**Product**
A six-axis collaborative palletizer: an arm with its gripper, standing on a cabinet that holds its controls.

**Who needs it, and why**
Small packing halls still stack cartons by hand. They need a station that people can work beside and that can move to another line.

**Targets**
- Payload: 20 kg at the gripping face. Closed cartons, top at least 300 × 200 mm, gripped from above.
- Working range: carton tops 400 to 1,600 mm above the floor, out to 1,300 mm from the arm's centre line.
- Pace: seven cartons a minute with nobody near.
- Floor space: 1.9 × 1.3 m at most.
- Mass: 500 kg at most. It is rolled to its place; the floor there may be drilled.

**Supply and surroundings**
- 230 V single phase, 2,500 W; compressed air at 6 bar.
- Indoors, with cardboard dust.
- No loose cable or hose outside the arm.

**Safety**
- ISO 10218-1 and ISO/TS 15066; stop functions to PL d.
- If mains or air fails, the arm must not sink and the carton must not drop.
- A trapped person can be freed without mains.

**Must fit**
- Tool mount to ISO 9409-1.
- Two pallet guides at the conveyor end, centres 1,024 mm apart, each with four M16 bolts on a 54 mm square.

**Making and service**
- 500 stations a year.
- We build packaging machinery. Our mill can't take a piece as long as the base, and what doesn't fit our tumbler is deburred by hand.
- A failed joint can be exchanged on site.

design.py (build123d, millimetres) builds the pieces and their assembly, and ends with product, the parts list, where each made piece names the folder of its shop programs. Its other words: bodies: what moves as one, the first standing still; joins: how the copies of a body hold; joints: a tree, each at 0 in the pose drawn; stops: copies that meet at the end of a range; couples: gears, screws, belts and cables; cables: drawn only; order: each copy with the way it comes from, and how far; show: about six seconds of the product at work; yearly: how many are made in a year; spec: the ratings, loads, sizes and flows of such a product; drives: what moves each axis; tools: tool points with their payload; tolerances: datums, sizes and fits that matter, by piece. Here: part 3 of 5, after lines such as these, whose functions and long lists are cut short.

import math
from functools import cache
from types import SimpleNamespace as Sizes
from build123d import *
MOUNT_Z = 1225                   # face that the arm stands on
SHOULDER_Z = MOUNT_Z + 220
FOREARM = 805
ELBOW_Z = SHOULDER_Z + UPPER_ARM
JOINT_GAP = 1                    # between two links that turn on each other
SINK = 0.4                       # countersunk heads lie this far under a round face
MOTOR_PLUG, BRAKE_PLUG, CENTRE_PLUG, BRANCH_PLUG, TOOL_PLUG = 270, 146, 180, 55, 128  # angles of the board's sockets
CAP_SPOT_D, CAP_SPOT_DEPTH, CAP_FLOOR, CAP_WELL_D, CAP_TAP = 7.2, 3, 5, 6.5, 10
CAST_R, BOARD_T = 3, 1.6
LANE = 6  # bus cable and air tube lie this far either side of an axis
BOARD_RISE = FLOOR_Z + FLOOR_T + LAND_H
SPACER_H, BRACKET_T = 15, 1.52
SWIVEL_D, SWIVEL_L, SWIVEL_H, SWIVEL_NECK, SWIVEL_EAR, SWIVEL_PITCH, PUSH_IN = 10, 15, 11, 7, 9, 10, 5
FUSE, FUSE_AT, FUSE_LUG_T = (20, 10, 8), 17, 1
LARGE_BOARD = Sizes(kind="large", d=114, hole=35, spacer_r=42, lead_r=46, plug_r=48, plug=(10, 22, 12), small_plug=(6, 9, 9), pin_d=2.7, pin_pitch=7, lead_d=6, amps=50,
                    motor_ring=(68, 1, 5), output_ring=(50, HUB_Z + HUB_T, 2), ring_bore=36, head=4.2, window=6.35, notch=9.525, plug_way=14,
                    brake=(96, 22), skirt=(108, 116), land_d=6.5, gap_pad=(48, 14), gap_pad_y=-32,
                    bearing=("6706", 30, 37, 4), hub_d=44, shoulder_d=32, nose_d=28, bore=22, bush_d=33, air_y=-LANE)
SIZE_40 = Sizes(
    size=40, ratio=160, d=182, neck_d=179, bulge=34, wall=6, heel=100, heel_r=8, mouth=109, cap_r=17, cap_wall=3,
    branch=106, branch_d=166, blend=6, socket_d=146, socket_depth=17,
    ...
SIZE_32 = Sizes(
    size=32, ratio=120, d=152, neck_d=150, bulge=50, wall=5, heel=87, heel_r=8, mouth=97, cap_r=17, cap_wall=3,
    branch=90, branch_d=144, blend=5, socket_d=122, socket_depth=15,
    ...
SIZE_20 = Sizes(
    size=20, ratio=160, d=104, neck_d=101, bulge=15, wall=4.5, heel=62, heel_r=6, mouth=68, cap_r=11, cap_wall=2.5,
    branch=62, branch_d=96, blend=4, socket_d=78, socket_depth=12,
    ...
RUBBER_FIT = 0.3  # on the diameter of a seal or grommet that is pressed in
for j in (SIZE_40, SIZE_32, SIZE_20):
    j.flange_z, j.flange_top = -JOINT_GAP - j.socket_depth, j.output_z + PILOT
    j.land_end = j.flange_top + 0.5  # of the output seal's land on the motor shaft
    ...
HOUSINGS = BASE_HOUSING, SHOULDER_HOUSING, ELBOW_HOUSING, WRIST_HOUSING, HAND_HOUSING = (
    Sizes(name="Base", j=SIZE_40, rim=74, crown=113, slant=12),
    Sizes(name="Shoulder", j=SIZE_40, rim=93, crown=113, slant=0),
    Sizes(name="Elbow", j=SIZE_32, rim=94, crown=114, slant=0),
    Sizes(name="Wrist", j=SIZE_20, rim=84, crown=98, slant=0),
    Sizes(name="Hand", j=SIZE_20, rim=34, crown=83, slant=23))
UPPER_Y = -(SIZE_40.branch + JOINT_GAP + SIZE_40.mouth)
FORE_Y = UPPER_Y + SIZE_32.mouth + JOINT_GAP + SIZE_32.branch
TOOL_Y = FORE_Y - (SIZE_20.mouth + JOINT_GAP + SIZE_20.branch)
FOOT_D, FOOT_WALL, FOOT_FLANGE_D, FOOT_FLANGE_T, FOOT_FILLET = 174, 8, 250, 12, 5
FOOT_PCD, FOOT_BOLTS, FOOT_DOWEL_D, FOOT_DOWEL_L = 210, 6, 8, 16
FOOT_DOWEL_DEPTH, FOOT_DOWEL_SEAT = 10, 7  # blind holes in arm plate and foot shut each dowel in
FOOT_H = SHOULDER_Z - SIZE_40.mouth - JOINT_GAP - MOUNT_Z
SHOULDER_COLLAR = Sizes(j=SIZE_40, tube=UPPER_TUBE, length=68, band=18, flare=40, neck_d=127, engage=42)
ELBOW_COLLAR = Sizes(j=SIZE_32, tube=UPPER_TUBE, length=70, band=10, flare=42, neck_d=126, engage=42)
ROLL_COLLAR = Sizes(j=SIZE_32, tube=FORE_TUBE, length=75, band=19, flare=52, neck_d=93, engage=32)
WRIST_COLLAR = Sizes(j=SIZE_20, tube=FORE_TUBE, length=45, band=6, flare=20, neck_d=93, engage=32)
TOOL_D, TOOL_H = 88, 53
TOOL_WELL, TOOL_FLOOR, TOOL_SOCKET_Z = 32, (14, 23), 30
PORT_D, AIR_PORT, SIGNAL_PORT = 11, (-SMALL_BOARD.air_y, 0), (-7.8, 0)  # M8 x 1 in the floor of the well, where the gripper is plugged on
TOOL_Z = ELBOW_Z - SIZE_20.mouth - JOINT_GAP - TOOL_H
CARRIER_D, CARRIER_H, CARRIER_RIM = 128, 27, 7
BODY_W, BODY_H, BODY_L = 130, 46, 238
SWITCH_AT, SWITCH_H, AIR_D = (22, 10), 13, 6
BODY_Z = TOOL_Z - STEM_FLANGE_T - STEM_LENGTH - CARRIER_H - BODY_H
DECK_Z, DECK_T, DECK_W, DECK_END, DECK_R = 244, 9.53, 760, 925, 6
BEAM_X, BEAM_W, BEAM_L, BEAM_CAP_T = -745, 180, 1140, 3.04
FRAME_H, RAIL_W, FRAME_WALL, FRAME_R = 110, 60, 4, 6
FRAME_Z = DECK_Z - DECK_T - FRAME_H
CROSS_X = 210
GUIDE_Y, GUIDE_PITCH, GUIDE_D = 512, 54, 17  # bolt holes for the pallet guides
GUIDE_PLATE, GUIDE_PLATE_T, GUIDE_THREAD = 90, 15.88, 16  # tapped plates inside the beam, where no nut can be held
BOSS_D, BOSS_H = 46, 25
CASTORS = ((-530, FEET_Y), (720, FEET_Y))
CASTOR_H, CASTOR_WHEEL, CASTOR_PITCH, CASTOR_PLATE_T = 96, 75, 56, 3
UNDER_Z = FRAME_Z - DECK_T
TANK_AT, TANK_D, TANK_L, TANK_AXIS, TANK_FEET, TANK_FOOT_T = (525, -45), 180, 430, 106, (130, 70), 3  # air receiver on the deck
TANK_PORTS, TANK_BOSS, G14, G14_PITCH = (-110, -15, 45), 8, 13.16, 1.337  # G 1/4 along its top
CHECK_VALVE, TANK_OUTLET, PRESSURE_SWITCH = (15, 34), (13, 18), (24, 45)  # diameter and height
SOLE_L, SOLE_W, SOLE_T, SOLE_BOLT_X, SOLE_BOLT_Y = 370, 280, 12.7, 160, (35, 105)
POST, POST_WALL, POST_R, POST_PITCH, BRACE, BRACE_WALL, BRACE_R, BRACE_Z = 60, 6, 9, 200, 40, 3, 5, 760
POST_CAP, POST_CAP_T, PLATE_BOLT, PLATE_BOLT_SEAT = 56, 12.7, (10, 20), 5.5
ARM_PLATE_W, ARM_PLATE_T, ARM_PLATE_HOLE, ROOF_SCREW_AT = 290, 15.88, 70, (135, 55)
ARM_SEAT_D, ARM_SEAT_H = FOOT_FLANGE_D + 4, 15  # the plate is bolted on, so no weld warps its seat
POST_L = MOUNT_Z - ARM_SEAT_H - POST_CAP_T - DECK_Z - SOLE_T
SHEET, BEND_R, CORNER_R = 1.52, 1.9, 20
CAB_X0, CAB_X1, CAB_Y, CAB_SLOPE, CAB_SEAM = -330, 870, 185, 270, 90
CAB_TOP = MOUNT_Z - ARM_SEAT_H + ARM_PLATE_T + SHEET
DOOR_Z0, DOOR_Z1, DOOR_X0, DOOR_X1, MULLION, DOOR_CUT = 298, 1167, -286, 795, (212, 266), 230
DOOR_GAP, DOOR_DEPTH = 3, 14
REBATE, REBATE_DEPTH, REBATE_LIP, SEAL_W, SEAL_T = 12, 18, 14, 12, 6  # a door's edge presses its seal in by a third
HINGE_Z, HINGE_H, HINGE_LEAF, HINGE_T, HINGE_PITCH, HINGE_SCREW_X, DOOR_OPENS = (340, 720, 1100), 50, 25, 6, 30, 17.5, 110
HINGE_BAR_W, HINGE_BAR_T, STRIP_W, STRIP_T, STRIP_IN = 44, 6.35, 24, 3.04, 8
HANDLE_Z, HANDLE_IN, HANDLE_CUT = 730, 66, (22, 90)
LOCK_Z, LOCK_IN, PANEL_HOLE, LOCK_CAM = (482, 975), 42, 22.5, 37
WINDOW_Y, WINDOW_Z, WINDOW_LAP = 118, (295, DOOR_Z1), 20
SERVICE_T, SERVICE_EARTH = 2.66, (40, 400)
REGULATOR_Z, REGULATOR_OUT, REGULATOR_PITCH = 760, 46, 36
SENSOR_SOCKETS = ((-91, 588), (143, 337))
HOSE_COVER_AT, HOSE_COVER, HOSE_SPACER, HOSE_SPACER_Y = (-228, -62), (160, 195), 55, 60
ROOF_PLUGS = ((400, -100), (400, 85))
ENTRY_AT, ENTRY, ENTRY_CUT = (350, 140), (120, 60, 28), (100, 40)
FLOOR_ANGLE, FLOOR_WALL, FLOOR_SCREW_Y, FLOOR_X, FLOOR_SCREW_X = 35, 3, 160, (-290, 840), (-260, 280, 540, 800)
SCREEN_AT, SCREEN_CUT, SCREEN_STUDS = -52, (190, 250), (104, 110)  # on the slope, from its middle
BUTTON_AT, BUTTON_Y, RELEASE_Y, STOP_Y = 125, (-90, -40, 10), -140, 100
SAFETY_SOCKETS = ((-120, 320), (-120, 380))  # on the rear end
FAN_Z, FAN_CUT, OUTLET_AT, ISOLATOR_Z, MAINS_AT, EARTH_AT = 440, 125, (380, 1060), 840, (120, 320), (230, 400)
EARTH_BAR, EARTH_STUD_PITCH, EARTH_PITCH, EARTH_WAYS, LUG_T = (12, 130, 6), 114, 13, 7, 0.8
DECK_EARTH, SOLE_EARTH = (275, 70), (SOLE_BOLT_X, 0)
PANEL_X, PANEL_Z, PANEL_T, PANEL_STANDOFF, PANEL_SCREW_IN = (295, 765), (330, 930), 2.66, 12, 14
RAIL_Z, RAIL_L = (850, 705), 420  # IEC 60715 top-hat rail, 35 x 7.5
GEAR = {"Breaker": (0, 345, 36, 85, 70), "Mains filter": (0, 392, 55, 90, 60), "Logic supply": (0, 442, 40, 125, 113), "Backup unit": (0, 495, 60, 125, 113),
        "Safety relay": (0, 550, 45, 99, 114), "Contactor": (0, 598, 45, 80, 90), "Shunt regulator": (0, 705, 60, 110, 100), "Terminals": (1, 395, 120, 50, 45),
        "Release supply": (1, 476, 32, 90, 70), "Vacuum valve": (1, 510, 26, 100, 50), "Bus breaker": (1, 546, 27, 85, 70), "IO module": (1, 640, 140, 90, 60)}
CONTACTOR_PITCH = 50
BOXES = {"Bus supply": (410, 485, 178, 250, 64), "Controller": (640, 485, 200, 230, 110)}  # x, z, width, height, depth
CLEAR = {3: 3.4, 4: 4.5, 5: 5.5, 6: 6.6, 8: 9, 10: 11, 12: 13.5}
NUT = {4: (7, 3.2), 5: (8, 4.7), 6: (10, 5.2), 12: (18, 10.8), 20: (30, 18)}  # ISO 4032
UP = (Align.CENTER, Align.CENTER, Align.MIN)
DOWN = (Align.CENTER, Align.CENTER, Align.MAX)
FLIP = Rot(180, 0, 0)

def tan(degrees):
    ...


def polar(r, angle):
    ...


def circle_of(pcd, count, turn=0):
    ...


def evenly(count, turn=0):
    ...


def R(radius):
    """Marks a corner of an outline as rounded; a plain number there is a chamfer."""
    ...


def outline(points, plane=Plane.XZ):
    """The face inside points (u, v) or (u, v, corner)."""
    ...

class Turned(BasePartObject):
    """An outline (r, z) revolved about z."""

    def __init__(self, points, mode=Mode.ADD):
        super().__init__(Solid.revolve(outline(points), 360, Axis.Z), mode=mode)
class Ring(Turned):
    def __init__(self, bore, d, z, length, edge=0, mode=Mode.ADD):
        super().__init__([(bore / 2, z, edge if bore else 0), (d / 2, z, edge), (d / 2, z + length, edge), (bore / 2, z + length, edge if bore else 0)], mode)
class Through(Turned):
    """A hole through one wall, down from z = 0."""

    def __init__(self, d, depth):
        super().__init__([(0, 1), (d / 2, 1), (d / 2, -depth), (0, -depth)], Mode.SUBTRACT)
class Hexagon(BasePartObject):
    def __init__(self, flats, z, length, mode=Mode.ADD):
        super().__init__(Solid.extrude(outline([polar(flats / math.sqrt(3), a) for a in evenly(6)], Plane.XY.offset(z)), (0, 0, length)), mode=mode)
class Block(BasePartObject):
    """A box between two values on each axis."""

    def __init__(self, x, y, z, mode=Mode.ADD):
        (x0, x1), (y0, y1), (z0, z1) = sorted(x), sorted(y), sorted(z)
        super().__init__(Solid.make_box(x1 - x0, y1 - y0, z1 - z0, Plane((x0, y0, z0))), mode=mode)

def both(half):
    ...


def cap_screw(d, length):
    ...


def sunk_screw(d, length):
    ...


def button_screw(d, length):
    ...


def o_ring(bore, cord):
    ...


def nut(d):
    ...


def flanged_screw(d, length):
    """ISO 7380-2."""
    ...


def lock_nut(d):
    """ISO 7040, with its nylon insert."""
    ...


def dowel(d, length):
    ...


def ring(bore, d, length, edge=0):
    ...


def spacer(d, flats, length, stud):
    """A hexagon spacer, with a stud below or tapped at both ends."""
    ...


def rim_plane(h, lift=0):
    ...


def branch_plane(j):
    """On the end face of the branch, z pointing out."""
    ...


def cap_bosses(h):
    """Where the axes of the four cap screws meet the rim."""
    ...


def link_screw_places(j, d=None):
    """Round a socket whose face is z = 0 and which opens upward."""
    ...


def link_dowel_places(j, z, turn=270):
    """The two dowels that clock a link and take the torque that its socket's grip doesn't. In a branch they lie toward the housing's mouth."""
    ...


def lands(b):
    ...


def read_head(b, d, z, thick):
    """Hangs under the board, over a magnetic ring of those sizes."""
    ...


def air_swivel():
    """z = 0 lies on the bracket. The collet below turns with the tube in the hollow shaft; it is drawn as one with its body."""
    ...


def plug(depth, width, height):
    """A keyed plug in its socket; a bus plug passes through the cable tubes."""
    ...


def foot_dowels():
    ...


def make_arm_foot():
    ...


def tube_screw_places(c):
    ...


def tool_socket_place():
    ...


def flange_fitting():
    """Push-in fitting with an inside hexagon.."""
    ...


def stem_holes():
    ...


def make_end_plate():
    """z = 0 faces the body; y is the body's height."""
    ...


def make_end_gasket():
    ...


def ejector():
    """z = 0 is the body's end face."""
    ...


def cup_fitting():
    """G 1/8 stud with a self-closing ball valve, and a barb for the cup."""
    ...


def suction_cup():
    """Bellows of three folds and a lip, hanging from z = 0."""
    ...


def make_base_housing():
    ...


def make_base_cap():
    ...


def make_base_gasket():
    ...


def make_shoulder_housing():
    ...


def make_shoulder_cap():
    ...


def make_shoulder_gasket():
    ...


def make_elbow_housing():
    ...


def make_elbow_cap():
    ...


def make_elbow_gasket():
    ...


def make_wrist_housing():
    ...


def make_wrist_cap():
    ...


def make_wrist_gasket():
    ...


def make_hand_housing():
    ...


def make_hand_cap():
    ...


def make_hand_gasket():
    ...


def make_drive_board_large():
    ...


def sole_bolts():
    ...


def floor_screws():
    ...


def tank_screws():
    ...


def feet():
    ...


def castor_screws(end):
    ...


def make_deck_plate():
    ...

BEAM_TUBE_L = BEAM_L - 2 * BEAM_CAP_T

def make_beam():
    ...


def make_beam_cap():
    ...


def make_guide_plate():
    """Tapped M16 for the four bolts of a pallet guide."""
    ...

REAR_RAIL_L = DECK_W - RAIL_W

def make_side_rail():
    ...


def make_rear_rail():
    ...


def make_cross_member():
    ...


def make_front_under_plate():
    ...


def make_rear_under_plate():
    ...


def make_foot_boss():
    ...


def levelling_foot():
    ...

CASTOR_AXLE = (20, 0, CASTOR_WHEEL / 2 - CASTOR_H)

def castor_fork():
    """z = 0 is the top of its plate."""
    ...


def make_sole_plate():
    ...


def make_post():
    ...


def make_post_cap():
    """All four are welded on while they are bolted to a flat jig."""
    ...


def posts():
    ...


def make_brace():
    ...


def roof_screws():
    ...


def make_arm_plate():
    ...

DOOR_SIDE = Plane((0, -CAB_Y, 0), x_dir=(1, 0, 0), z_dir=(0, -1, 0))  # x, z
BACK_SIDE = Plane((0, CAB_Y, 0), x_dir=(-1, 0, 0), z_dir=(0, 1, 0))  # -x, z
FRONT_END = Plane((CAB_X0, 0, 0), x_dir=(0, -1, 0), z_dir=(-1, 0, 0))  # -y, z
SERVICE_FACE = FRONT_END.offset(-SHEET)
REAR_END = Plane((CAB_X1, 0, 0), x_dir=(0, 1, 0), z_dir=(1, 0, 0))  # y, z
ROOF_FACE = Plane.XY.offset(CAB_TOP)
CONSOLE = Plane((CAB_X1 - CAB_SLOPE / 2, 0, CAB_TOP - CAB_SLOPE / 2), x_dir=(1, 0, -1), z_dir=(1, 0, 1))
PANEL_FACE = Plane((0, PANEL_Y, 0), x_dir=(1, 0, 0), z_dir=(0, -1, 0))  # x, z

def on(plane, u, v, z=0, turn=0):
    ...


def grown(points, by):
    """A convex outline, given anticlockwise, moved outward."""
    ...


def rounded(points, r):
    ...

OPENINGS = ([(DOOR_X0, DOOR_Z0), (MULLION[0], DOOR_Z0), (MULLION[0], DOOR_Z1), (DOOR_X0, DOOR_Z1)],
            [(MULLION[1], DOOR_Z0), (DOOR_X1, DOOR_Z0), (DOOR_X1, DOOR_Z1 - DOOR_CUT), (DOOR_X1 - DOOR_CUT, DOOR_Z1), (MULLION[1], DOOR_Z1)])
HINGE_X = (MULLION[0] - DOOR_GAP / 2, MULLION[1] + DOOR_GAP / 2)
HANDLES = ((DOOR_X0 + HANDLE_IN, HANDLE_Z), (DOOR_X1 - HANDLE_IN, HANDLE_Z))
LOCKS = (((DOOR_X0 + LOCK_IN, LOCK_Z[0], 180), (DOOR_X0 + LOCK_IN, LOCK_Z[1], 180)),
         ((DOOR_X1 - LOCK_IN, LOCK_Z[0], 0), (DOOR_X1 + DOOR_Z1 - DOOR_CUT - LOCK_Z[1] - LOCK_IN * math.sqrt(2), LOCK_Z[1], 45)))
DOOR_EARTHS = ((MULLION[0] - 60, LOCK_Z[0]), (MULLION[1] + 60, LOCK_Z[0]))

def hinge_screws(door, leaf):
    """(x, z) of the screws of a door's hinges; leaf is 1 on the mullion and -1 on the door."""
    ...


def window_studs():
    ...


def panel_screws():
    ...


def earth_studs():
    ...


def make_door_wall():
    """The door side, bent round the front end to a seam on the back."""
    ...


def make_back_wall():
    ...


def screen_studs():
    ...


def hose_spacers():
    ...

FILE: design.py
def make_roof():
    """Top, console and rear end in one strip."""
    x0, half, step = CAB_X0 + SHEET, CAB_Y - SHEET, SHEET * tan(22.5)
    side = [(x0, CAB_TOP), (CAB_X1 - CAB_SLOPE, CAB_TOP, R(BEND_R + SHEET)), (CAB_X1, CAB_TOP - CAB_SLOPE, R(BEND_R + SHEET)), (CAB_X1, DECK_Z), (CAB_X1 - SHEET, DECK_Z),
            (CAB_X1 - SHEET, CAB_TOP - CAB_SLOPE - step, R(BEND_R)), (CAB_X1 - CAB_SLOPE - step, CAB_TOP - SHEET, R(BEND_R)), (x0, CAB_TOP - SHEET)]
    with BuildPart() as part:
        extrude(outline(side), half, both=True)
        fillet(part.edges().filter_by(Axis.Z).group_by(Axis.X)[0], CORNER_R - SHEET)
        with BuildSketch(ROOF_FACE):
            Circle(ARM_SEAT_D / 2)
            with Locations(roof_screws()):
                Circle(4)
            with Locations(ROOF_PLUGS):
                Circle(PANEL_HOLE / 2)
            with Locations(hose_spacers()):
                Circle(CLEAR[4] / 2)
            with Locations(HOSE_COVER_AT):  # spare opening for an outside hose, closed by the cover
                Circle(25)
            with Locations(ENTRY_AT):
                RectangleRounded(*ENTRY_CUT, 1)
        extrude(amount=-SHEET, mode=Mode.SUBTRACT)
        with BuildSketch(CONSOLE):
            with Locations((SCREEN_AT, 0)):
                RectangleRounded(*SCREEN_CUT, 2)
            with Locations(screen_studs()):
                Circle(CLEAR[4] / 2)
            with Locations([(BUTTON_AT, y) for y in (*BUTTON_Y, RELEASE_Y, STOP_Y)]):
                Circle(PANEL_HOLE / 2)
        extrude(amount=-SHEET, mode=Mode.SUBTRACT)
        with BuildSketch(REAR_END):
            with Locations((0, FAN_Z)):
                RectangleRounded(FAN_CUT, FAN_CUT, 1)
            with Locations((0, ISOLATOR_Z), MAINS_AT):
                Circle(PANEL_HOLE / 2)
            with Locations(SAFETY_SOCKETS):
                Circle(8.1)
        extrude(amount=-SHEET, mode=Mode.SUBTRACT)
    return part.part


class Pan(BasePartObject):
    """A sheet whose edges are all folded toward -z; its outer face is z = 0, and points give its outside."""

    def __init__(self, points, depth):
        reach = BEND_R + SHEET
        floor = [Vector(p) for p in grown(points, -reach)]
        pieces = [Solid.extrude(outline([tuple(p)[:2] for p in floor], Plane.XY), (0, 0, -SHEET))]
        for k, a in enumerate(floor):
            b, before, after = floor[(k + 1) % len(floor)], floor[k - 1], floor[(k + 2) % len(floor)]
            along, length = (b - a).normalized(), (b - a).length
            across = Plane(a, x_dir=along.cross(Vector(0, 0, 1)), z_dir=-along)
            bend = [(0, 0), (reach, 0, R(reach)), (reach, -reach), (BEND_R, -reach), (BEND_R, -SHEET, R(BEND_R)), (0, -SHEET)]
            leg = [(reach, -reach), (reach, -depth), (BEND_R, -depth), (BEND_R, -reach)]
            start, end = (BEND_R * tan(along.get_angle(side) / 2) - 0.3 for side in (a - before, after - b))
            pieces.append(Solid.extrude(outline(bend, across.offset(-0.8)), along * (length - 1.6)))
            pieces.append(Solid.extrude(outline(leg, across.offset(start)), along * (length + start + end)))
        super().__init__(pieces[0].fuse(*pieces[1:]).clean())


def door(k):
    """Drawn on the door side's plane."""
    with BuildPart() as part:
        Pan(grown(OPENINGS[k], -DOOR_GAP), DOOR_DEPTH)
        with BuildSketch():
            with Locations(HANDLES[k]):
                RectangleRounded(*HANDLE_CUT, 1)
            with Locations([lock[:2] for lock in LOCKS[k]]):
                Circle(PANEL_HOLE / 2)
            with Locations(hinge_screws(k, -1)):
                Circle(CLEAR[4] / 2)
            with Locations(DOOR_EARTHS[k]):
                Circle(2)
        extrude(amount=-SHEET, mode=Mode.SUBTRACT)
    return part.part


def make_left_door():
    return door(0)


def make_right_door():
    return door(1)


def make_door_frame():
    """A tray welded behind both openings, on whose floor the doors seal. Its x is the cabinet's -x.."""
    turned = lambda points: [(-x, z) for x, z in points[::-1]]
    hull = [OPENINGS[0][0], *OPENINGS[1][1:4], OPENINGS[0][3]]
    with BuildPart() as part:
        Pan(turned(grown(hull, REBATE)), REBATE_DEPTH)
        for opening in OPENINGS:
            extrude(outline(rounded(turned(grown(opening, -REBATE_LIP)), 6), Plane.XY), SHEET, dir=(0, 0, -1), mode=Mode.SUBTRACT)
    return part.part


def door_seal(k):
    with BuildPart() as part:
        extrude(outline(OPENINGS[k], Plane.XY), SEAL_T, dir=(0, 0, 1))
        extrude(outline(grown(OPENINGS[k], -SEAL_W), Plane.XY), SEAL_T, dir=(0, 0, 1), mode=Mode.SUBTRACT)
    return part.part


def make_hinge_bar():
    with BuildPart() as part:
        with BuildSketch():
            with Locations((sum(MULLION) / 2, (DOOR_Z0 + DOOR_Z1) / 2)):
                RectangleRounded(HINGE_BAR_W, DOOR_Z1 - DOOR_Z0 + 2 * (REBATE - SHEET - 0.2), 1)
            with Locations(hinge_screws(0, 1) + hinge_screws(1, 1)):
                Circle(2.5, mode=Mode.SUBTRACT)
        extrude(amount=-HINGE_BAR_T)
    return part.part


def make_door_strip():
    """Spreads the hinges' load over the door's height."""
    with BuildPart() as part:
        with BuildSketch():
            with Locations((0, (DOOR_Z0 + DOOR_Z1) / 2)):
                RectangleRounded(STRIP_W, DOOR_Z1 - DOOR_Z0 - 2 * STRIP_IN, 2)
            with Locations([(0, z) for _, z in hinge_screws(0, -1)]):
                Circle(CLEAR[4] / 2, mode=Mode.SUBTRACT)
        extrude(amount=-STRIP_T)
    return part.part


def floor_angle_holes(hand):
    away = CAB_Y - SHEET - FLOOR_SCREW_Y
    return [Pos(0, 0, x - FLOOR_X[0]) * (Pos(FLOOR_WALL, away) * Rot(0, 90, 0) if hand else Pos(away, FLOOR_WALL) * Rot(-90, 0, 0)) for x in FLOOR_SCREW_X]


def floor_angle(hand):
    """Along z, its heel on the axis."""
    a, t = FLOOR_ANGLE, FLOOR_WALL
    with BuildPart() as part:
        extrude(outline([(0, 0), (a, 0), (a, t), (t, t), (t, a), (0, a)], Plane.XY), FLOOR_X[1] - FLOOR_X[0], dir=(0, 0, 1))
        with Locations(floor_angle_holes(hand)):
            Through(8, t)
    return part.part


def make_door_side_angle():
    return floor_angle(0)


def make_back_angle():
    return floor_angle(1)


def regulator_screws():
    return [(u, REGULATOR_Z) for u in both(REGULATOR_PITCH / 2)]


def make_service_panel():
    with BuildPart() as part:
        with BuildSketch():
            with Locations((0, sum(WINDOW_Z) / 2)):
                RectangleRounded(2 * (WINDOW_Y + WINDOW_LAP), WINDOW_Z[1] - WINDOW_Z[0] + WINDOW_LAP, 5)
            with Locations((-SENSOR_SOCKETS[1][0], SENSOR_SOCKETS[1][1])):  # clears the nut of the lower socket
                Circle(16, mode=Mode.SUBTRACT)
            with Locations(window_studs() + regulator_screws()):
                Circle(CLEAR[5] / 2, mode=Mode.SUBTRACT)
            with Locations((0, REGULATOR_Z), (-SENSOR_SOCKETS[0][0], SENSOR_SOCKETS[0][1])):
                Circle(8.1, mode=Mode.SUBTRACT)
            with Locations(SERVICE_EARTH):
                Circle(2, mode=Mode.SUBTRACT)
        extrude(amount=-SERVICE_T)
    return part.part


def make_hose_cover():
    x, y = HOSE_COVER[0] / 2, HOSE_COVER[1] / 2
    with BuildPart() as part:
        Pan([(-x, -y), (x, -y), (x, y), (-x, y)], HOSE_SPACER + SHEET - 0.4)
        with Locations([(0, v) for v in both(HOSE_SPACER_Y)]):
            Through(CLEAR[4], SHEET)
    return part.part


def rail_studs():
    return [(sum(PANEL_X) / 2 + dx, z) for z in RAIL_Z for dx in both(RAIL_L / 2 - 8)]


def box_studs():
    return [(x + dx, z + dz) for x, z, width, height, _ in BOXES.values() for dx in both(width / 2 - 20) for dz in both(height / 2 + 8)]


def make_mounting_panel():
    with BuildPart() as part:
        with BuildSketch():
            with Locations((sum(PANEL_X) / 2, sum(PANEL_Z) / 2)):
                RectangleRounded(PANEL_X[1] - PANEL_X[0], PANEL_Z[1] - PANEL_Z[0], 6)
            with Locations(panel_screws()):
                Circle(CLEAR[6] / 2, mode=Mode.SUBTRACT)
            with Locations(rail_studs() + box_studs()):
                Circle(2, mode=Mode.SUBTRACT)
        extrude(amount=-PANEL_T)
    return part.part


# ---------------------------------------------------------------- cabinet: bought fittings; z = 0 is the sheet's outer face
def hinge_leaf(fixed):
    """About the pin's axis z; the wall lies toward +y, the mullion toward +x."""
    knuckle, middle, side = HINGE_T - 0.5, HINGE_H / 2, 1 if fixed else -1
    with BuildPart() as part:
        Block((0, side * HINGE_LEAF), (0, HINGE_T), both(HINGE_H / 2))
        if fixed:
            extrude(outline([(0, 0), polar(11, 180 + DOOR_OPENS), (10, 0)], Plane.XY), HINGE_H / 2, both=True)  # stop
        Cylinder(knuckle + 0.2, HINGE_H, mode=Mode.SUBTRACT)
        for z0, z1 in ((-HINGE_H / 2, -middle / 2 - 0.1), (middle / 2 + 0.1, HINGE_H / 2)) if fixed else (both(middle / 2),):
            Ring(0, 2 * knuckle, z0, z1 - z0)
            Block((0, side * HINGE_T), (0, knuckle), (z0, z1))
        Cylinder(2.5 if fixed else 2.55, HINGE_H, mode=Mode.ADD if fixed else Mode.SUBTRACT)
        for z in both(HINGE_PITCH / 2):
            with Locations(Pos(side * HINGE_SCREW_X, 0 if fixed else HINGE_T, z) * Rot(90 * side, 0, 0)):
                if fixed:
                    Turned([(0, 0), (5.6, 0), (2.75, -2.85), (2.75, -HINGE_T), (0, -HINGE_T)], Mode.SUBTRACT)
                else:
                    Through(4, HINGE_T)
    return part.part


class Catches(BasePartObject):
    """Sprung barbs on two sides of a cut-out of that width, which hook behind the sheet."""

    def __init__(self, width, length):
        x, z = width / 2 - 0.1, -SHEET - 0.05
        barb = Solid.extrude(outline([(x - 1, z), (x + 0.6, z), (x, z - 4), (x - 1, z - 4)], Plane.XZ.offset(length / 2)), (0, length, 0))
        super().__init__(Compound([barb, Rot(0, 0, 180) * barb]))


def handle():
    width, height = HANDLE_CUT
    with BuildPart() as part:
        with BuildSketch():
            RectangleRounded(width + 6, height + 8, 4)
        extrude(amount=2)
        with BuildSketch():
            RectangleRounded(width - 0.2, height - 0.2, 1.5)
        extrude(amount=-13)
        Block(both(width / 2 - 1.6), both(height / 2 - 1.6), (-11.5, 2), Mode.SUBTRACT)
        Catches(width, 30)
    return part.part


def sector(r, start, end):
    return outline([(0, 0), *[polar(r, start + (end - start) * k / 6) for k in range(7)]], Plane.XY.offset(-3))


def lock_barrel():
    with BuildPart() as part:
        Turned([(6.05, 4), (12, 4), (14, 1), (14, 0), (11, 0), (11, -REBATE_DEPTH - SHEET + 0.1, 0.5), (6.05, -REBATE_DEPTH - SHEET + 0.1), (6.05, -3), (7.5, -3), (7.5, -1), (6.05, -1)])
        extrude(sector(9.7, -90, 30), 2, dir=(0, 0, 1), mode=Mode.SUBTRACT)  # the quarter turn
    return part.part


def lock_spindle():
    with BuildPart() as part:
        Turned([(0, 3.5), (6, 3.5), (6, -1.05), (7.4, -1.05), (7.4, -2.95), (6, -2.95), (6, -REBATE_DEPTH - SHEET), (0, -REBATE_DEPTH - SHEET)])
        extrude(Pos(0, 0, 0.05) * sector(9.4, 0, 30), 1.9, dir=(0, 0, 1))  # stop lug
        Block(both(4), both(4), (-REBATE_DEPTH - SHEET - 2.9, -REBATE_DEPTH))
        Block(both(4.5), both(1), (0, 4), Mode.SUBTRACT)
        Ring(0, 5, -REBATE_DEPTH - SHEET - 3, 10, mode=Mode.SUBTRACT)
    return part.part


def lock_cam():
    half = 11
    with BuildPart() as part:
        with BuildSketch() as plan:
            Rectangle(LOCK_CAM + 1, 2 * half, align=(Align.MIN, Align.CENTER))
            Circle(LOCK_CAM, mode=Mode.INTERSECT)
            fillet([v for v in plan.vertices() if v.X > half], 2)
            Circle(half)
            Rectangle(8.05, 8.05, mode=Mode.SUBTRACT)
        extrude(amount=-3)
        ramp = [(-5, 0), (half + 1, -2.8), (half + 1, 0)]  # draws the door onto its seal
        extrude(outline(ramp, Plane.YZ.offset(half + 1)), LOCK_CAM, dir=(1, 0, 0), mode=Mode.SUBTRACT)
    return part.part


@cache
def ring_nut(d):
    with BuildPart() as part:
        Hexagon(d + 5, -5, 5)
        Ring(0, d, -5, 5, mode=Mode.SUBTRACT)
    return part.part


def panel_fitting(d, depth, head):
    """A threaded barrel under a head, whose outline runs from its rim to the axis."""
    with BuildPart() as part:
        Turned([(0, -depth), (d / 2 - 1, -depth), (d / 2 - 1, -10), (d / 2, -9), (d / 2, 0), *head])
    return part.part


def push_button():
    return panel_fitting(22, 42, [(14.5, 0), (14.5, 8, R(2)), (11, 8), (11, 10, R(1)), (0, 10)])


def stop_button():
    return panel_fitting(22, 48, [(15, 0), (15, 10), (10, 10), (10, 18), (20, 20), (20, 32, R(8)), (0, 32)])


def blanking_plug():
    return panel_fitting(22, 11, [(15, 0), (15, 5, R(3)), (0, 5)])


def sensor_socket():
    return panel_fitting(16, 20, [(11.5, 0), (11.5, 5, 1), (9, 5), (9, 12, 1), (0, 12)])


def mains_inlet():
    return panel_fitting(22, 24, [(15, 0), (15, 4, 1), (12.5, 4), (12.5, 20, 1), (10.5, 20), (10.5, 6), (0, 6)])


def isolator_handle():
    with BuildPart() as part:
        with BuildSketch():
            RectangleRounded(64, 64, 5)
        extrude(amount=6)
        Ring(0, 22, -10, 10)
        Ring(0, 50, 6, 10)
        Block(both(7), both(24), (16, 32))
    return part.part


def isolator_body():
    with BuildPart() as part:
        Box(50, 50, 60, align=DOWN)
        Through(22, 12)
    return part.part


def vent(fan):
    """Louvred grille, with or without the fan behind it."""
    side, depth = FAN_CUT + 25, 60 if fan else 18
    with BuildPart() as part:
        with BuildSketch():
            RectangleRounded(side, side, 6)
        extrude(amount=7)
        with BuildSketch():
            RectangleRounded(FAN_CUT - 0.2, FAN_CUT - 0.2, 2)
        extrude(amount=-depth)
        Block(both(FAN_CUT / 2 - 1.6), both(FAN_CUT / 2 - 1.6), (-18, 3), Mode.SUBTRACT)
        with GridLocations(0, 11, 1, 11):
            Box(FAN_CUT - 10, 6, 8, align=UP, mode=Mode.SUBTRACT)
        if fan:
            Ring(44, FAN_CUT - 9, -depth, depth - 18, mode=Mode.SUBTRACT)
            with PolarLocations(0, 7):
                with Locations(Pos(40, 0, -40) * Rot(35, 0, 0)):
                    Box(42, 20, 1.5)
        Catches(FAN_CUT, 40)
    return part.part


def cable_entry():
    with BuildPart() as part:
        Box(*ENTRY, align=UP)
        fillet(part.edges().filter_by(Axis.Z), 8)
        Block(both(ENTRY_CUT[0] / 2 - 0.4), both(ENTRY_CUT[1] / 2 - 0.1), (-10, 0))
        Block(both(ENTRY_CUT[0] / 2 - 2), both(ENTRY_CUT[1] / 2 - 1.6), (-10, ENTRY[2] - 3), Mode.SUBTRACT)
        with Locations(Rot(0, 0, 90)):
            Catches(ENTRY_CUT[1], 40)
    return part.part


def touch_screen():
    with BuildPart() as part:
        with BuildSketch():
            RectangleRounded(SCREEN_CUT[0] + 34, SCREEN_CUT[1] + 26, 8)
        extrude(amount=6)
        Block(both(SCREEN_CUT[0] / 2 - 12), both(SCREEN_CUT[1] / 2 - 12), (5, 6), Mode.SUBTRACT)
        Block(both(SCREEN_CUT[0] / 2 - 2), both(SCREEN_CUT[1] / 2 - 2), (-34, 0))
        with GridLocations(2 * SCREEN_STUDS[0], 2 * SCREEN_STUDS[1], 2, 2):
            Ring(0, 4, -9, 9)
    return part.part


def regulator():
    """y is up. Body, knob and gauge; air comes in at -x and leaves backward through the panel."""
    with BuildPart() as part:
        Block(both(28), both(26), (REGULATOR_OUT - 26, REGULATOR_OUT + 26))
        chamfer(part.edges().filter_by(Axis.Y), 5)
        Block(both(25), both(12), (0, REGULATOR_OUT))
        Ring(AIR_D, 14, -12, 12)
        Ring(0, 40, REGULATOR_OUT + 26, 10, 1.5)
        with Locations(Pos(0, 0, REGULATOR_OUT) * Rot(-90, 0, 0)):
            Turned([(0, 26), (13, 26), (13, 34), (16, 34), (15, 63, R(3)), (0, 63)])
            Ring(0, 40, -26, 10, mode=Mode.SUBTRACT)  # M40 x 1.5 for the bowl
        with Locations(Pos(-28, 0, REGULATOR_OUT) * Rot(0, -90, 0)):
            Ring(7, 15, 0, 14)  # G 1/4 inlet coupling
        with Locations([Pos(u, 0) * FLIP for u in both(REGULATOR_PITCH / 2)]):
            Cylinder(2.5, 12, align=DOWN, mode=Mode.SUBTRACT)
    return part.part


def regulator_bowl():
    with BuildPart() as part:
        Turned([(0, 18), (20, 18, 0.5), (20, 26), (23, 26), (23, 108, R(12)), (5, 108), (5, 121, 1), (0, 121)])
    return part.part


def air_tank():
    """z = 0 is the deck.."""
    r, half, (x, y) = TANK_D / 2, TANK_L / 2, TANK_FEET
    with BuildPart() as part:
        with Locations(Pos(0, 0, TANK_AXIS) * Rot(0, 90, 0)):
            Turned([(0, -half), (r, -half, R(r / 2)), (r, half, R(r / 2)), (0, half)])
        for u in both(x):
            Block((u - 15, u + 15), both(y + 12), (0, TANK_FOOT_T))
            Block((u - 1.5, u + 1.5), both(y - 20), (0, TANK_AXIS - r / 2))
        with Locations([(u, 0, TANK_AXIS + r + TANK_BOSS) for u in TANK_PORTS]):
            Cylinder(12, 2 * TANK_BOSS, align=DOWN)
            Through(G14, 12)
        with Locations([(u, v, TANK_FOOT_T) for u in both(x) for v in both(y)]):
            Through(CLEAR[6] + 1, TANK_FOOT_T)
    return part.part


def tank_fitting(d, height, tube=True):
    """Screws into a G 1/4 port of the receiver.."""
    with BuildPart() as part:
        Hexagon(17, 0, 7)
        Turned([(0, -9), (G14 / 2, -9, 0.5), (G14 / 2, 7), (d / 2, 7), (d / 2, height, 1), (0, height)])
        if tube:
            Ring(0, AIR_D, height - PUSH_IN, PUSH_IN, mode=Mode.SUBTRACT)
    return part.part


def din_rail():
    with BuildPart() as part:
        half = [(13.5, 0), (13.5, 6.5), (17.5, 6.5), (17.5, 7.5), (12.5, 7.5), (12.5, 1)]
        extrude(outline([*half, *[(-y, z) for y, z in half[::-1]]], Plane.YZ), RAIL_L / 2, both=True)
        with Locations([(x, 0, 1) for x in both(RAIL_L / 2 - 8)]):
            Through(CLEAR[4], 1)
    return part.part


def rail_gear(name):
    """Its foot hooks round the lips of the rail."""
    _, _, width, height, depth = GEAR[name]
    with BuildPart() as part:
        Block(both(width / 2), both(height / 2), (4, 0.75 * depth))
        Block(both(width / 2), both(min(22.5, height / 2 - 8)), (4, depth))
        Block(both(width), both(17.5), (6.5, 7.5), Mode.SUBTRACT)
        Block(both(width), both(15), (0, 7.5), Mode.SUBTRACT)
    return part.part


def flanged_box(name):
    _, _, width, height, depth = BOXES[name]
    with BuildPart() as part:
        Box(width, height, depth, align=UP)
        Box(width, height + 32, 1.5, align=UP)
        with GridLocations(width - 40, height + 16, 2, 2):
            Cylinder(CLEAR[4] / 2, 4, mode=Mode.SUBTRACT)
        with Locations((0, 0, depth)):
            with GridLocations(0, 14, 1, 8):
                Box(width - 60, 5, 4, mode=Mode.SUBTRACT)
    return part.part


def earth_bar():
    with BuildPart() as part:
        Box(*EARTH_BAR, align=UP)
        with Locations((0, 0, EARTH_BAR[2])):
            with GridLocations(0, EARTH_STUD_PITCH, 1, 2):
                Through(CLEAR[6], EARTH_BAR[2])
            with GridLocations(0, EARTH_PITCH, 1, EARTH_WAYS):
                Cylinder(4, 4, align=UP)
    return part.part


def lug_barrel(d):
    """Where the wire leaves a ring terminal."""
    return Pos(2 * d + 2, 0, 10)


@cache
def lug(d):
    x, _, top = lug_barrel(d).position
    with BuildPart() as part:
        Ring(d + 0.3, 2 * d, 0, LUG_T)
        Block((0.8 * d, x), both(2), (0, LUG_T))
        with Locations((x, 0)):
            Cylinder(2.7, top, align=UP)
    return part.part

def arm_grommet():
    """Closes the arm plate's hole, and grips the bus cable and the air tube.."""
    r = ARM_PLATE_HOLE / 2 + RUBBER_FIT
    with BuildPart() as part:
        Turned([(0, 0), (r, 0, 1.5), (r, ARM_SEAT_H), (r + 4, ARM_SEAT_H), (r + 4, ARM_SEAT_H + 3), (0, ARM_SEAT_H + 3)])
        for x, d in zip(both(LANE), (AIR_D, SIZE_40.cable_d)):
            with Locations((x, 0, ARM_SEAT_H + 3)):
                Through(d, ARM_SEAT_H + 3)
    return part.part


def stud(d, length):
    with BuildPart() as part:
        Turned([(0, 0), (d / 2, 0), (d / 2, length, min(0.12 * d, 0.6)), (0, length)])
    return part.part


# ---------------------------------------------------------------- where everything stands
def axis_of(name, h, mouth, toward_cap, toward_branch, housing_on, output_on):
    return Sizes(name=name, h=h, j=h.j, plane=Plane(mouth, x_dir=toward_branch, z_dir=toward_cap), housing_on=housing_on, output_on=output_on)


AXES = J1, J2, J3, J4, J5, J6 = (
    axis_of("base", BASE_HOUSING, (0, 0, SHOULDER_Z - SIZE_40.mouth), (0, 0, 1), (0, -1, 0), "turret", "cabinet"),
    axis_of("shoulder", SHOULDER_HOUSING, (0, UPPER_Y + SIZE_40.mouth, SHOULDER_Z), (0, -1, 0), (0, 0, 1), "upper arm", "turret"),
    axis_of("elbow", ELBOW_HOUSING, (0, UPPER_Y + SIZE_32.mouth, ELBOW_Z), (0, -1, 0), (0, 0, -1), "upper arm", "elbow link"),
    axis_of("forearm roll", ELBOW_HOUSING, (-SIZE_32.mouth, FORE_Y, ELBOW_Z), (1, 0, 0), (0, -1, 0), "elbow link", "forearm"),
    axis_of("wrist pitch", WRIST_HOUSING, (-FOREARM, FORE_Y - SIZE_20.mouth, ELBOW_Z), (0, 1, 0), (1, 0, 0), "forearm", "hand"),
    axis_of("tool roll", HAND_HOUSING, (-FOREARM, TOOL_Y, ELBOW_Z - SIZE_20.mouth), (0, 0, 1), (0, 1, 0), "hand", "tool"))
HERE = Location()
OFF_FACE = Pos(0, 0, -SINK)
BRAKE_BACK, ON_SPACERS = Pos(0, 0, -BOARD_RISE), Pos(0, 0, BOARD_T + SPACER_H)  # from the underside of a board


def branch_of(a):
    return a.plane.location * branch_plane(a.j).location


def fitted(j, part, places=(HERE,)):
    """Copies of part in both joints of that size."""
    return [a.plane.location * place * part for a in AXES if a.j is j for place in places]


def housed(h, part, places=(HERE,)):
    return [a.plane.location * place * part for a in AXES if a.h is h for place in places]


def at_height(z):
    return [Pos(0, 0, z)]


def boarded(b, part, places=(HERE,)):
    """Copies of part on each board of that kind."""
    return [a.plane.location * Pos(0, 0, a.j.board_z) * place * part for a in AXES if a.j.board is b for place in places]


def on_board(r, angle):
    return Rot(0, 0, angle) * Pos(r, 0, BOARD_T)


def round_brake(r, angles, z):
    return [Pos(*polar(r, a), z) for a in angles]


def bracket_at(a):
    """The top of the swivel's bracket, on the joint's axis."""
    return a.plane.location * Pos(0, 0, a.j.board_z) * ON_SPACERS * Pos(0, 0, BRACKET_T)


def swivel_at(a):
    return bracket_at(a) * Pos(0, a.j.board.air_y)


def board_screws(j):
    """One screw holds the board, and two the bracket on the board's spacers; one of these also the fuse."""
    first, second, third = lands(j.board)
    return [place for a in AXES if a.j is j for place in (
        a.plane.location * Pos(*first, j.board_z + BOARD_T), bracket_at(a) * Pos(*second, FUSE_LUG_T * (a is J4)), bracket_at(a) * Pos(*third))]


def link_dowels(j):
    """In both output flanges of that size, and in its collar."""
    d, length = j.link_dowel[:2]
    collar_at = next(place for c, place in COLLARS if c.j is j)
    return (fitted(j, dowel(d, length), link_dowel_places(j, j.flange_z - length / 2, j.dowel_turn))
            + [collar_at * p * dowel(d, length) for p in link_dowel_places(j, -j.socket_depth - length / 2)])


def seated_ring(j, k):
    """An O-ring drawn free, in the middle of its groove in the hat or the circular spline."""
    z = (j.casing_z - j.cord[1] / 2, j.output_z + j.cord[1] / 2)[k]
    return fitted(j, o_ring(j.rings[k], j.cord[0]), at_height(z))


def socket_screws(place, j, d=None):
    return [place * p * OFF_FACE for p in link_screw_places(j, d)]


FOOT_AT, TOOL_AT, BODY_AT = Pos(0, 0, MOUNT_Z), Pos(-FOREARM, TOOL_Y, TOOL_Z), Pos(-FOREARM, TOOL_Y, BODY_Z)
STEM_AT, CARRIER_AT = BODY_AT * Pos(0, 0, BODY_H + CARRIER_H), BODY_AT * Pos(0, 0, BODY_H)
ROLL_COLLAR_AT = J4.plane.location * Pos(0, 0, -JOINT_GAP) * FLIP
COLLARS = ((SHOULDER_COLLAR, branch_of(J2)), (ELBOW_COLLAR, branch_of(J3)), (ROLL_COLLAR, ROLL_COLLAR_AT), (WRIST_COLLAR, branch_of(J5)))
BODY_ENDS = [BODY_AT * Rot(0, 0, turn) * Pos(0, -BODY_L / 2, 0) * Rot(90, 0, 0) for turn in (0, 180)]
# Radial screws of the six sockets that take an output flange, and of the three that take a collar.
FOOT_SCREWS = socket_screws(FOOT_AT * Pos(0, 0, FOOT_H), SIZE_40, FOOT_D)
LINK_SCREWS = {40: socket_screws(branch_of(J1), SIZE_40) + socket_screws(branch_of(J2), SIZE_40),
               32: socket_screws(branch_of(J3), SIZE_32) + socket_screws(branch_of(J4), SIZE_32) + socket_screws(ROLL_COLLAR_AT * FLIP, SIZE_32),
               20: socket_screws(branch_of(J5), SIZE_20) + socket_screws(branch_of(J6), SIZE_20)}
TOOL_SCREWS = socket_screws(TOOL_AT * Pos(0, 0, TOOL_H), SIZE_20, TOOL_D)
TUBE_SCREWS_AT = [place * p * OFF_FACE for c, place in COLLARS for p in tube_screw_places(c)]
STEM_SCREWS = [STEM_AT * p * OFF_FACE for p in stem_holes()]
TOOL_SOCKET_AT = TOOL_AT * tool_socket_place()
SIGNAL_PORT_AT = TOOL_AT * Pos(*SIGNAL_PORT, TOOL_FLOOR[0]) * FLIP
AIR_PORTS_AT = [TOOL_AT * Pos(*AIR_PORT, z) * turn for z, turn in zip(TOOL_FLOOR, (FLIP, HERE))]
FUSE_PLACE = bracket_at(J4) * Pos(*lands(LARGE_BOARD)[1])

FRAME_MIDDLE = FRAME_Z + FRAME_H / 2
ALONG_X, ACROSS = Location(Plane((0, 0, 0), x_dir=(0, 1, 0), z_dir=(1, 0, 0))), Rot(90, 0, 0)
HINGES = [Pos(HINGE_X[k], -CAB_Y - HINGE_T, z) * Rot(0, 180 * k, 0) for k in (0, 1) for z in HINGE_Z]
LOCKS_AT = [on(DOOR_SIDE, x, z, 0, turn) for pair in LOCKS for x, z, turn in pair]
BUTTONS = [on(CONSOLE, BUTTON_AT, y) for y in BUTTON_Y]
STOP_AT, INLET_AT, ISOLATOR_AT = on(CONSOLE, BUTTON_AT, STOP_Y), on(REAR_END, *MAINS_AT), on(REAR_END, 0, ISOLATOR_Z)
RELEASE_BUTTON_AT, SAFETY_SOCKETS_AT = on(CONSOLE, BUTTON_AT, RELEASE_Y), [on(REAR_END, *p) for p in SAFETY_SOCKETS]
TANK_PORTS_AT = [Pos(TANK_AT[0] + x, TANK_AT[1], DECK_Z + TANK_AXIS + TANK_D / 2 + TANK_BOSS) for x in TANK_PORTS]
PLUGS_AT = [on(ROOF_FACE, *p) for p in ROOF_PLUGS]
SOCKETS_AT = [on(plane, -y, z) for plane, (y, z) in zip((SERVICE_FACE, FRONT_END), SENSOR_SOCKETS)]
RING_NUTS = [*LOCKS_AT, *BUTTONS, STOP_AT, INLET_AT, *PLUGS_AT, RELEASE_BUTTON_AT]
BEHIND = Pos(0, 0, -SHEET)
REGULATOR_AT, EARTH_BAR_AT = on(SERVICE_FACE, 0, REGULATOR_Z), on(BACK_SIDE, -EARTH_AT[0], EARTH_AT[1], -SHEET) * FLIP
DOOR_LUGS, SERVICE_LUG = [on(DOOR_SIDE, x, z, -SHEET, -90) * FLIP for x, z in DOOR_EARTHS], on(SERVICE_FACE, *SERVICE_EARTH, -SERVICE_T, -90) * FLIP
FRAME_LUGS, ON_LUG = [Pos(*DECK_EARTH, DECK_Z), Pos(*SOLE_EARTH, DECK_Z + SOLE_T)], Pos(0, 0, LUG_T)
CASTORS_AT = [Pos(x, side, UNDER_Z) * Rot(0, 0, 180 * (x < 0)) for x, y in CASTORS for side in both(y)]


def on_rail(name, shift=0):
    return on(PANEL_FACE, GEAR[name][1] + shift, RAIL_Z[GEAR[name][0]])


if __name__ == "__main__":
    side_rail, cross_member, beam_cap, foot_boss, post, brace = make_side_rail(), make_cross_member(), make_beam_cap(), make_foot_boss(), make_post(), make_brace()
    foot, fork, fixed_leaf, door_leaf, grip = levelling_foot(), castor_fork(), hinge_leaf(True), hinge_leaf(False), handle()
    barrel, spindle, cam, button, blank, socket = lock_barrel(), lock_spindle(), lock_cam(), push_button(), blanking_plug(), sensor_socket()
    rail, contactor, small_stud, end_plate, end_gasket = din_rail(), rail_gear("Contactor"), stud(4, 10), make_end_plate(), make_end_gasket()
    cartridge, fitting, cup, strip = ejector(), cup_fitting(), suction_cup(), make_door_strip()
    post_cap, guide_plate, swivel, push_in = make_post_cap(), make_guide_plate(), air_swivel(), flange_fitting()
    assembly = Compound(children=[
        Pos(0, 0, DECK_Z - DECK_T) * make_deck_plate(),  # Deck plate-1
        Pos(BEAM_X + BEAM_W / 2, BEAM_TUBE_L / 2, FRAME_MIDDLE) * ACROSS * make_beam(),  # Beam-1
        *[Pos(BEAM_X + BEAM_W / 2, y, FRAME_MIDDLE) * ACROSS * beam_cap for y in (-BEAM_TUBE_L / 2, BEAM_L / 2)],  # Beam cap
        *[Pos(BEAM_X + BEAM_W / 2, y, FRAME_Z + FRAME_H - FRAME_WALL - GUIDE_PLATE_T) * guide_plate for y in both(GUIDE_Y)],  # Guide plate
        *[Pos(BEAM_X + BEAM_W, side * REAR_RAIL_L / 2, FRAME_MIDDLE) * ALONG_X * Rot(0, 0, 90 - 90 * side) * side_rail for side in (-1, 1)],  # Side rail
        Pos(DECK_END - RAIL_W / 2, REAR_RAIL_L / 2, FRAME_MIDDLE) * ACROSS * make_rear_rail(),  # Rear rail-1
        *[Pos(x, DECK_W / 2 - RAIL_W, FRAME_MIDDLE) * ACROSS * cross_member for x in both(CROSS_X)],  # Cross member
        Pos(0, 0, UNDER_Z) * make_front_under_plate(),  # Front under plate-1
        Pos(0, 0, UNDER_Z) * make_rear_under_plate(),  # Rear under plate-1
        *[Pos(x, y, UNDER_Z - BOSS_H) * foot_boss for x, y in feet()],  # Foot boss
        *[Pos(x, y, 0) * foot for x, y in feet()],  # Levelling foot
        *[Pos(x, y, UNDER_Z - BOSS_H - NUT[20][1]) * nut(20) for x, y in feet()],  # Foot lock nut
        *[place * fork for place in CASTORS_AT],  # Castor fork
        *[place * Pos(CASTOR_AXLE) * ACROSS * Pos(0, 0, -15.5) * ring(10.1, CASTOR_WHEEL, 31, 3) for place in CASTORS_AT],  # Castor wheel
        *[Pos(x, y, UNDER_Z - CASTOR_PLATE_T) * FLIP * cap_screw(8, 12) for end in (0, 1) for x, y in castor_screws(end)],  # Castor screw
        Pos(0, 0, DECK_Z) * make_sole_plate(),  # Sole plate-1
        *[Pos(x, y, DECK_Z + SOLE_T) * post for x, y in posts()],  # Post
        *[Pos(x, y, DECK_Z + SOLE_T + POST_L) * post_cap for x, y in posts()],  # Post cap
        *[Rot(0, 0, turn) * Pos(POST_PITCH / 2, (POST_PITCH - POST) / 2, BRACE_Z) * ACROSS * brace for turn in evenly(4)],  # Brace
        Pos(0, 0, MOUNT_Z - ARM_SEAT_H) * make_arm_plate(),  # Arm plate-1
        *[Pos(x, y, MOUNT_Z - ARM_SEAT_H + PLATE_BOLT_SEAT) * cap_screw(*PLATE_BOLT) for x, y in posts()],  # Arm plate bolt
        *[Pos(x, y, DECK_Z + SOLE_T) * cap_screw(12, 40) for x, y in sole_bolts()],  # Pedestal bolt
        *[Pos(x, y, DECK_Z - DECK_T) * FLIP * lock_nut(12) for x, y in sole_bolts()],  # Pedestal nut
        Pos(*TANK_AT, DECK_Z) * air_tank(),  # Air receiver-1
        *[Pos(x, y, DECK_Z + TANK_FOOT_T) * flanged_screw(6, 12) for x, y in tank_screws()],  # Receiver screw
        TANK_PORTS_AT[0] * tank_fitting(*CHECK_VALVE),  # Check valve-1
        TANK_PORTS_AT[1] * tank_fitting(*TANK_OUTLET),  # Receiver fitting-1
        TANK_PORTS_AT[2] * tank_fitting(*PRESSURE_SWITCH, tube=False),  # Pressure switch-1
        make_door_wall(),  # Door wall-1
        make_back_wall(),  # Back wall-1
        make_roof(),  # Roof-1
        Pos(0, REBATE_DEPTH + SHEET - 2 * CAB_Y, 0) * BACK_SIDE.location * make_door_frame(),  # Door frame-1
        on(DOOR_SIDE, 0, 0, -SHEET) * make_hinge_bar(),  # Hinge bar-1
        Pos(FLOOR_X[0], SHEET - CAB_Y, DECK_Z) * ALONG_X * make_door_side_angle(),  # Door side angle-1
        Pos(FLOOR_X[0], CAB_Y - SHEET, DECK_Z) * ALONG_X * Rot(0, 0, 90) * make_back_angle(),  # Back angle-1
        *[Pos(x, y, DECK_Z + FLOOR_WALL) * flanged_screw(6, 12) for x, y in floor_screws()],  # Floor screw
        *[on(ROOF_FACE, x, y) * flanged_screw(6, 12) for x, y in roof_screws()],  # Roof screw
        on(DOOR_SIDE, 0, 0, -REBATE_DEPTH) * door_seal(0),  # Left door seal-1
        on(DOOR_SIDE, 0, 0, -REBATE_DEPTH) * door_seal(1),  # Right door seal-1
        DOOR_SIDE.location * make_left_door(),  # Left door-1
        DOOR_SIDE.location * make_right_door(),  # Right door-1
        *[on(DOOR_SIDE, hinge_screws(k, -1)[0][0], 0, -SHEET) * strip for k in (0, 1)],  # Door strip
        *[place * fixed_leaf for place in HINGES],  # Hinge fixed leaf
        *[place * door_leaf for place in HINGES],  # Hinge door leaf
        *[on(DOOR_SIDE, x, z, HINGE_T) * sunk_screw(5, 16) for k in (0, 1) for x, z in hinge_screws(k, 1)],  # Hinge screw
        *[on(DOOR_SIDE, x, z, -SHEET - STRIP_T) * FLIP * button_screw(4, 10) for k in (0, 1) for x, z in hinge_screws(k, -1)],  # Door screw
        *[on(DOOR_SIDE, x, z) * grip for x, z in HANDLES],  # Door handle
        *[place * barrel for place in LOCKS_AT],  # Lock barrel
        *[place * spindle for place in LOCKS_AT],  # Lock spindle
        *[place * Pos(0, 0, -REBATE_DEPTH - SHEET) * cam for place in LOCKS_AT],  # Lock cam
        *[place * Pos(0, 0, -REBATE_DEPTH - SHEET - 3) * FLIP * button_screw(5, 8) for place in LOCKS_AT],  # Cam screw
        *[place * BEHIND * ring_nut(22) for place in RING_NUTS],  # Ring nut
        *[on(DOOR_SIDE, x, z) * FLIP * small_stud for x, z in DOOR_EARTHS],  # Door earth stud
        *[place * lug(4) for place in DOOR_LUGS],  # Door earth lug
        *[place * ON_LUG * nut(4) for place in DOOR_LUGS],  # Door earth nut
        SERVICE_FACE.location * make_service_panel(),  # Service panel-1
        *[on(FRONT_END, u, z) * FLIP * small_stud for u, z in window_studs()],  # Service stud
        *[on(SERVICE_FACE, u, z, -SERVICE_T) * FLIP * nut(4) for u, z in window_studs()],  # Service nut
        on(SERVICE_FACE, *SERVICE_EARTH) * FLIP * small_stud,  # Service earth stud-1
        SERVICE_LUG * lug(4),  # Service earth lug-1
        SERVICE_LUG * ON_LUG * nut(4),  # Service earth nut-1
        REGULATOR_AT * regulator(),  # Air regulator-1
        REGULATOR_AT * Pos(0, 0, REGULATOR_OUT) * ACROSS * regulator_bowl(),  # Filter bowl-1
        *[on(SERVICE_FACE, u, z, -SERVICE_T) * FLIP * button_screw(5, 10) for u, z in regulator_screws()],  # Regulator screw
        *[place * socket for place in SOCKETS_AT],  # Sensor socket
        *[place * Pos(0, 0, -t) * ring_nut(16) for place, t in zip(SOCKETS_AT, (SERVICE_T, SHEET))],  # Socket nut
        *[place * socket for place in SAFETY_SOCKETS_AT],  # Safety socket
        *[place * BEHIND * ring_nut(16) for place in SAFETY_SOCKETS_AT],  # Safety socket nut
        on(ROOF_FACE, *HOSE_COVER_AT, HOSE_SPACER + SHEET) * make_hose_cover(),  # Hose cover-1
        *[on(ROOF_FACE, x, y) * spacer(4, 8, HOSE_SPACER, 0) for x, y in hose_spacers()],  # Cover spacer
        *[on(ROOF_FACE, x, y, z) * turn * button_screw(4, 10) for z, turn in ((-SHEET, FLIP), (HOSE_SPACER + SHEET, HERE)) for x, y in hose_spacers()],  # Cover screw
        *[place * blank for place in PLUGS_AT],  # Blanking plug
        on(ROOF_FACE, *ENTRY_AT) * cable_entry(),  # Cable entry-1
        on(CONSOLE, SCREEN_AT, 0) * touch_screen(),  # Touch screen-1
        *[on(CONSOLE, u, v, -SHEET) * FLIP * nut(4) for u, v in screen_studs()],  # Screen nut
        *[place * button for place in BUTTONS],  # Push button
        RELEASE_BUTTON_AT * button,  # Brake release button-1
        STOP_AT * stop_button(),  # Emergency stop-1
        ISOLATOR_AT * isolator_handle(),  # Isolator handle-1
        ISOLATOR_AT * BEHIND * isolator_body(),  # Isolator switch-1
        INLET_AT * mains_inlet(),  # Mains inlet-1
        on(REAR_END, 0, FAN_Z) * vent(True),  # Filter fan-1
        on(BACK_SIDE, -OUTLET_AT[0], OUTLET_AT[1]) * vent(False),  # Outlet filter-1
        *[on(BACK_SIDE, -x, z) * FLIP * stud(6, 16) for x, z in earth_studs()],  # Earth stud
        EARTH_BAR_AT * earth_bar(),  # Earth bar-1
        *[on(BACK_SIDE, -x, z, -SHEET - EARTH_BAR[2]) * FLIP * nut(6) for x, z in earth_studs()],  # Earth nut
        *[place * lug(6) for place in FRAME_LUGS],  # Frame earth lug
        *[place * ON_LUG * cap_screw(6, 12) for place in FRAME_LUGS],  # Frame earth screw
        *[on(BACK_SIDE, -x, z) * FLIP * ring(6, 8.7, PANEL_STANDOFF) for x, z in panel_screws()],  # Panel standoff
        PANEL_FACE.location * make_mounting_panel(),  # Mounting panel-1
        *[on(PANEL_FACE, x, z) * cap_screw(6, 12) for x, z in panel_screws()],  # Panel screw
        *[on(PANEL_FACE, sum(PANEL_X) / 2, z) * rail for z in RAIL_Z],  # DIN rail
        *[on(PANEL_FACE, x, z, -PANEL_T) * small_stud for x, z in rail_studs() + box_studs()],  # Panel stud
        *[on(PANEL_FACE, x, z, 1) * nut(4) for x, z in rail_studs()],  # Rail nut
        on_rail("Breaker") * rail_gear("Breaker"),  # Breaker-1
        on_rail("Mains filter") * rail_gear("Mains filter"),  # Mains filter-1
        on_rail("Logic supply") * rail_gear("Logic supply"),  # Logic supply-1
        on_rail("Backup unit") * rail_gear("Backup unit"),  # Backup unit-1
        on_rail("Safety relay") * rail_gear("Safety relay"),  # Safety relay-1
        *[on_rail("Contactor", shift) * contactor for shift in (0, CONTACTOR_PITCH)],  # Contactor
        on_rail("Shunt regulator") * rail_gear("Shunt regulator"),  # Shunt regulator-1
        on_rail("Terminals") * rail_gear("Terminals"),  # Terminals-1
        on_rail("Release supply") * rail_gear("Release supply"),  # Release supply-1
        on_rail("Vacuum valve") * rail_gear("Vacuum valve"),  # Vacuum valve-1
        on_rail("Bus breaker") * rail_gear("Bus breaker"),  # Bus breaker-1
        on_rail("IO module") * rail_gear("IO module"),  # IO module-1
        on(PANEL_FACE, *BOXES["Bus supply"][:2]) * flanged_box("Bus supply"),  # Bus supply-1
        on(PANEL_FACE, *BOXES["Controller"][:2]) * flanged_box("Controller"),  # Controller-1
        *[on(PANEL_FACE, x, z, 1.5) * nut(4) for x, z in box_studs()],  # Box nut
        FOOT_AT * Pos(0, 0, -ARM_SEAT_H) * arm_grommet(),  # Arm grommet-1
        FOOT_AT * make_arm_foot(),  # Arm foot-1
        *[FOOT_AT * Pos(x, y, -FOOT_DOWEL_DEPTH) * dowel(FOOT_DOWEL_D, FOOT_DOWEL_L) for x, y in foot_dowels()],  # Foot dowel
        *[FOOT_AT * Pos(x, y, FOOT_FLANGE_T) * cap_screw(10, 25) for x, y in circle_of(FOOT_PCD, FOOT_BOLTS)],  # Foot bolt
        *[place * sunk_screw(6, 25) for place in FOOT_SCREWS],  # Foot screw
        *housed(BASE_HOUSING, make_base_housing()),  # Base housing
        *housed(BASE_HOUSING, make_base_gasket(), [rim_plane(BASE_HOUSING).location]),  # Base gasket
        *housed(BASE_HOUSING, make_base_cap()),  # Base cap
        *housed(SHOULDER_HOUSING, make_shoulder_housing()),  # Shoulder housing
        *housed(SHOULDER_HOUSING, make_shoulder_gasket(), [rim_plane(SHOULDER_HOUSING).location]),  # Shoulder gasket
        *housed(SHOULDER_HOUSING, make_shoulder_cap()),  # Shoulder cap
        *housed(ELBOW_HOUSING, make_elbow_housing()),  # Elbow housing
        *housed(ELBOW_HOUSING, make_elbow_gasket(), [rim_plane(ELBOW_HOUSING).location]),  # Elbow gasket
        *housed(ELBOW_HOUSING, make_elbow_cap()),  # Elbow cap
        *housed(WRIST_HOUSING, make_wrist_housing()),  # Wrist housing
        *housed(WRIST_HOUSING, make_wrist_gasket(), [rim_plane(WRIST_HOUSING).location]),  # Wrist gasket
        *housed(WRIST_HOUSING, make_wrist_cap()),  # Wrist cap
        *housed(HAND_HOUSING, make_hand_housing()),  # Hand housing
        *housed(HAND_HOUSING, make_hand_gasket(), [rim_plane(HAND_HOUSING).location]),  # Hand gasket
        *housed(HAND_HOUSING, make_hand_cap()),  # Hand cap
        *[a.plane.location * Pos(x, y, z + CAP_FLOOR) * cap_screw(3, 16) for a in AXES for x, y, z in cap_bosses(a.h)],  # Cap screw
        *boarded(LARGE_BOARD, make_drive_board_large()),  # Drive board large
        *boarded(LARGE_BOARD, read_head(LARGE_BOARD, *LARGE_BOARD.motor_ring), [Rot(0, 0, 180)]),  # Motor encoder head large
        *boarded(LARGE_BOARD, read_head(LARGE_BOARD, *LARGE_BOARD.output_ring)),  # Output encoder head large
        *boarded(LARGE_BOARD, plug(*LARGE_BOARD.plug), [on_board(LARGE_BOARD.plug_r, CENTRE_PLUG), on_board(LARGE_BOARD.plug_r, BRANCH_PLUG)]),  # Bus plug large
        *boarded(LARGE_BOARD, plug(*LARGE_BOARD.plug), [on_board(LARGE_BOARD.lead_r, MOTOR_PLUG)]),  # Motor plug large
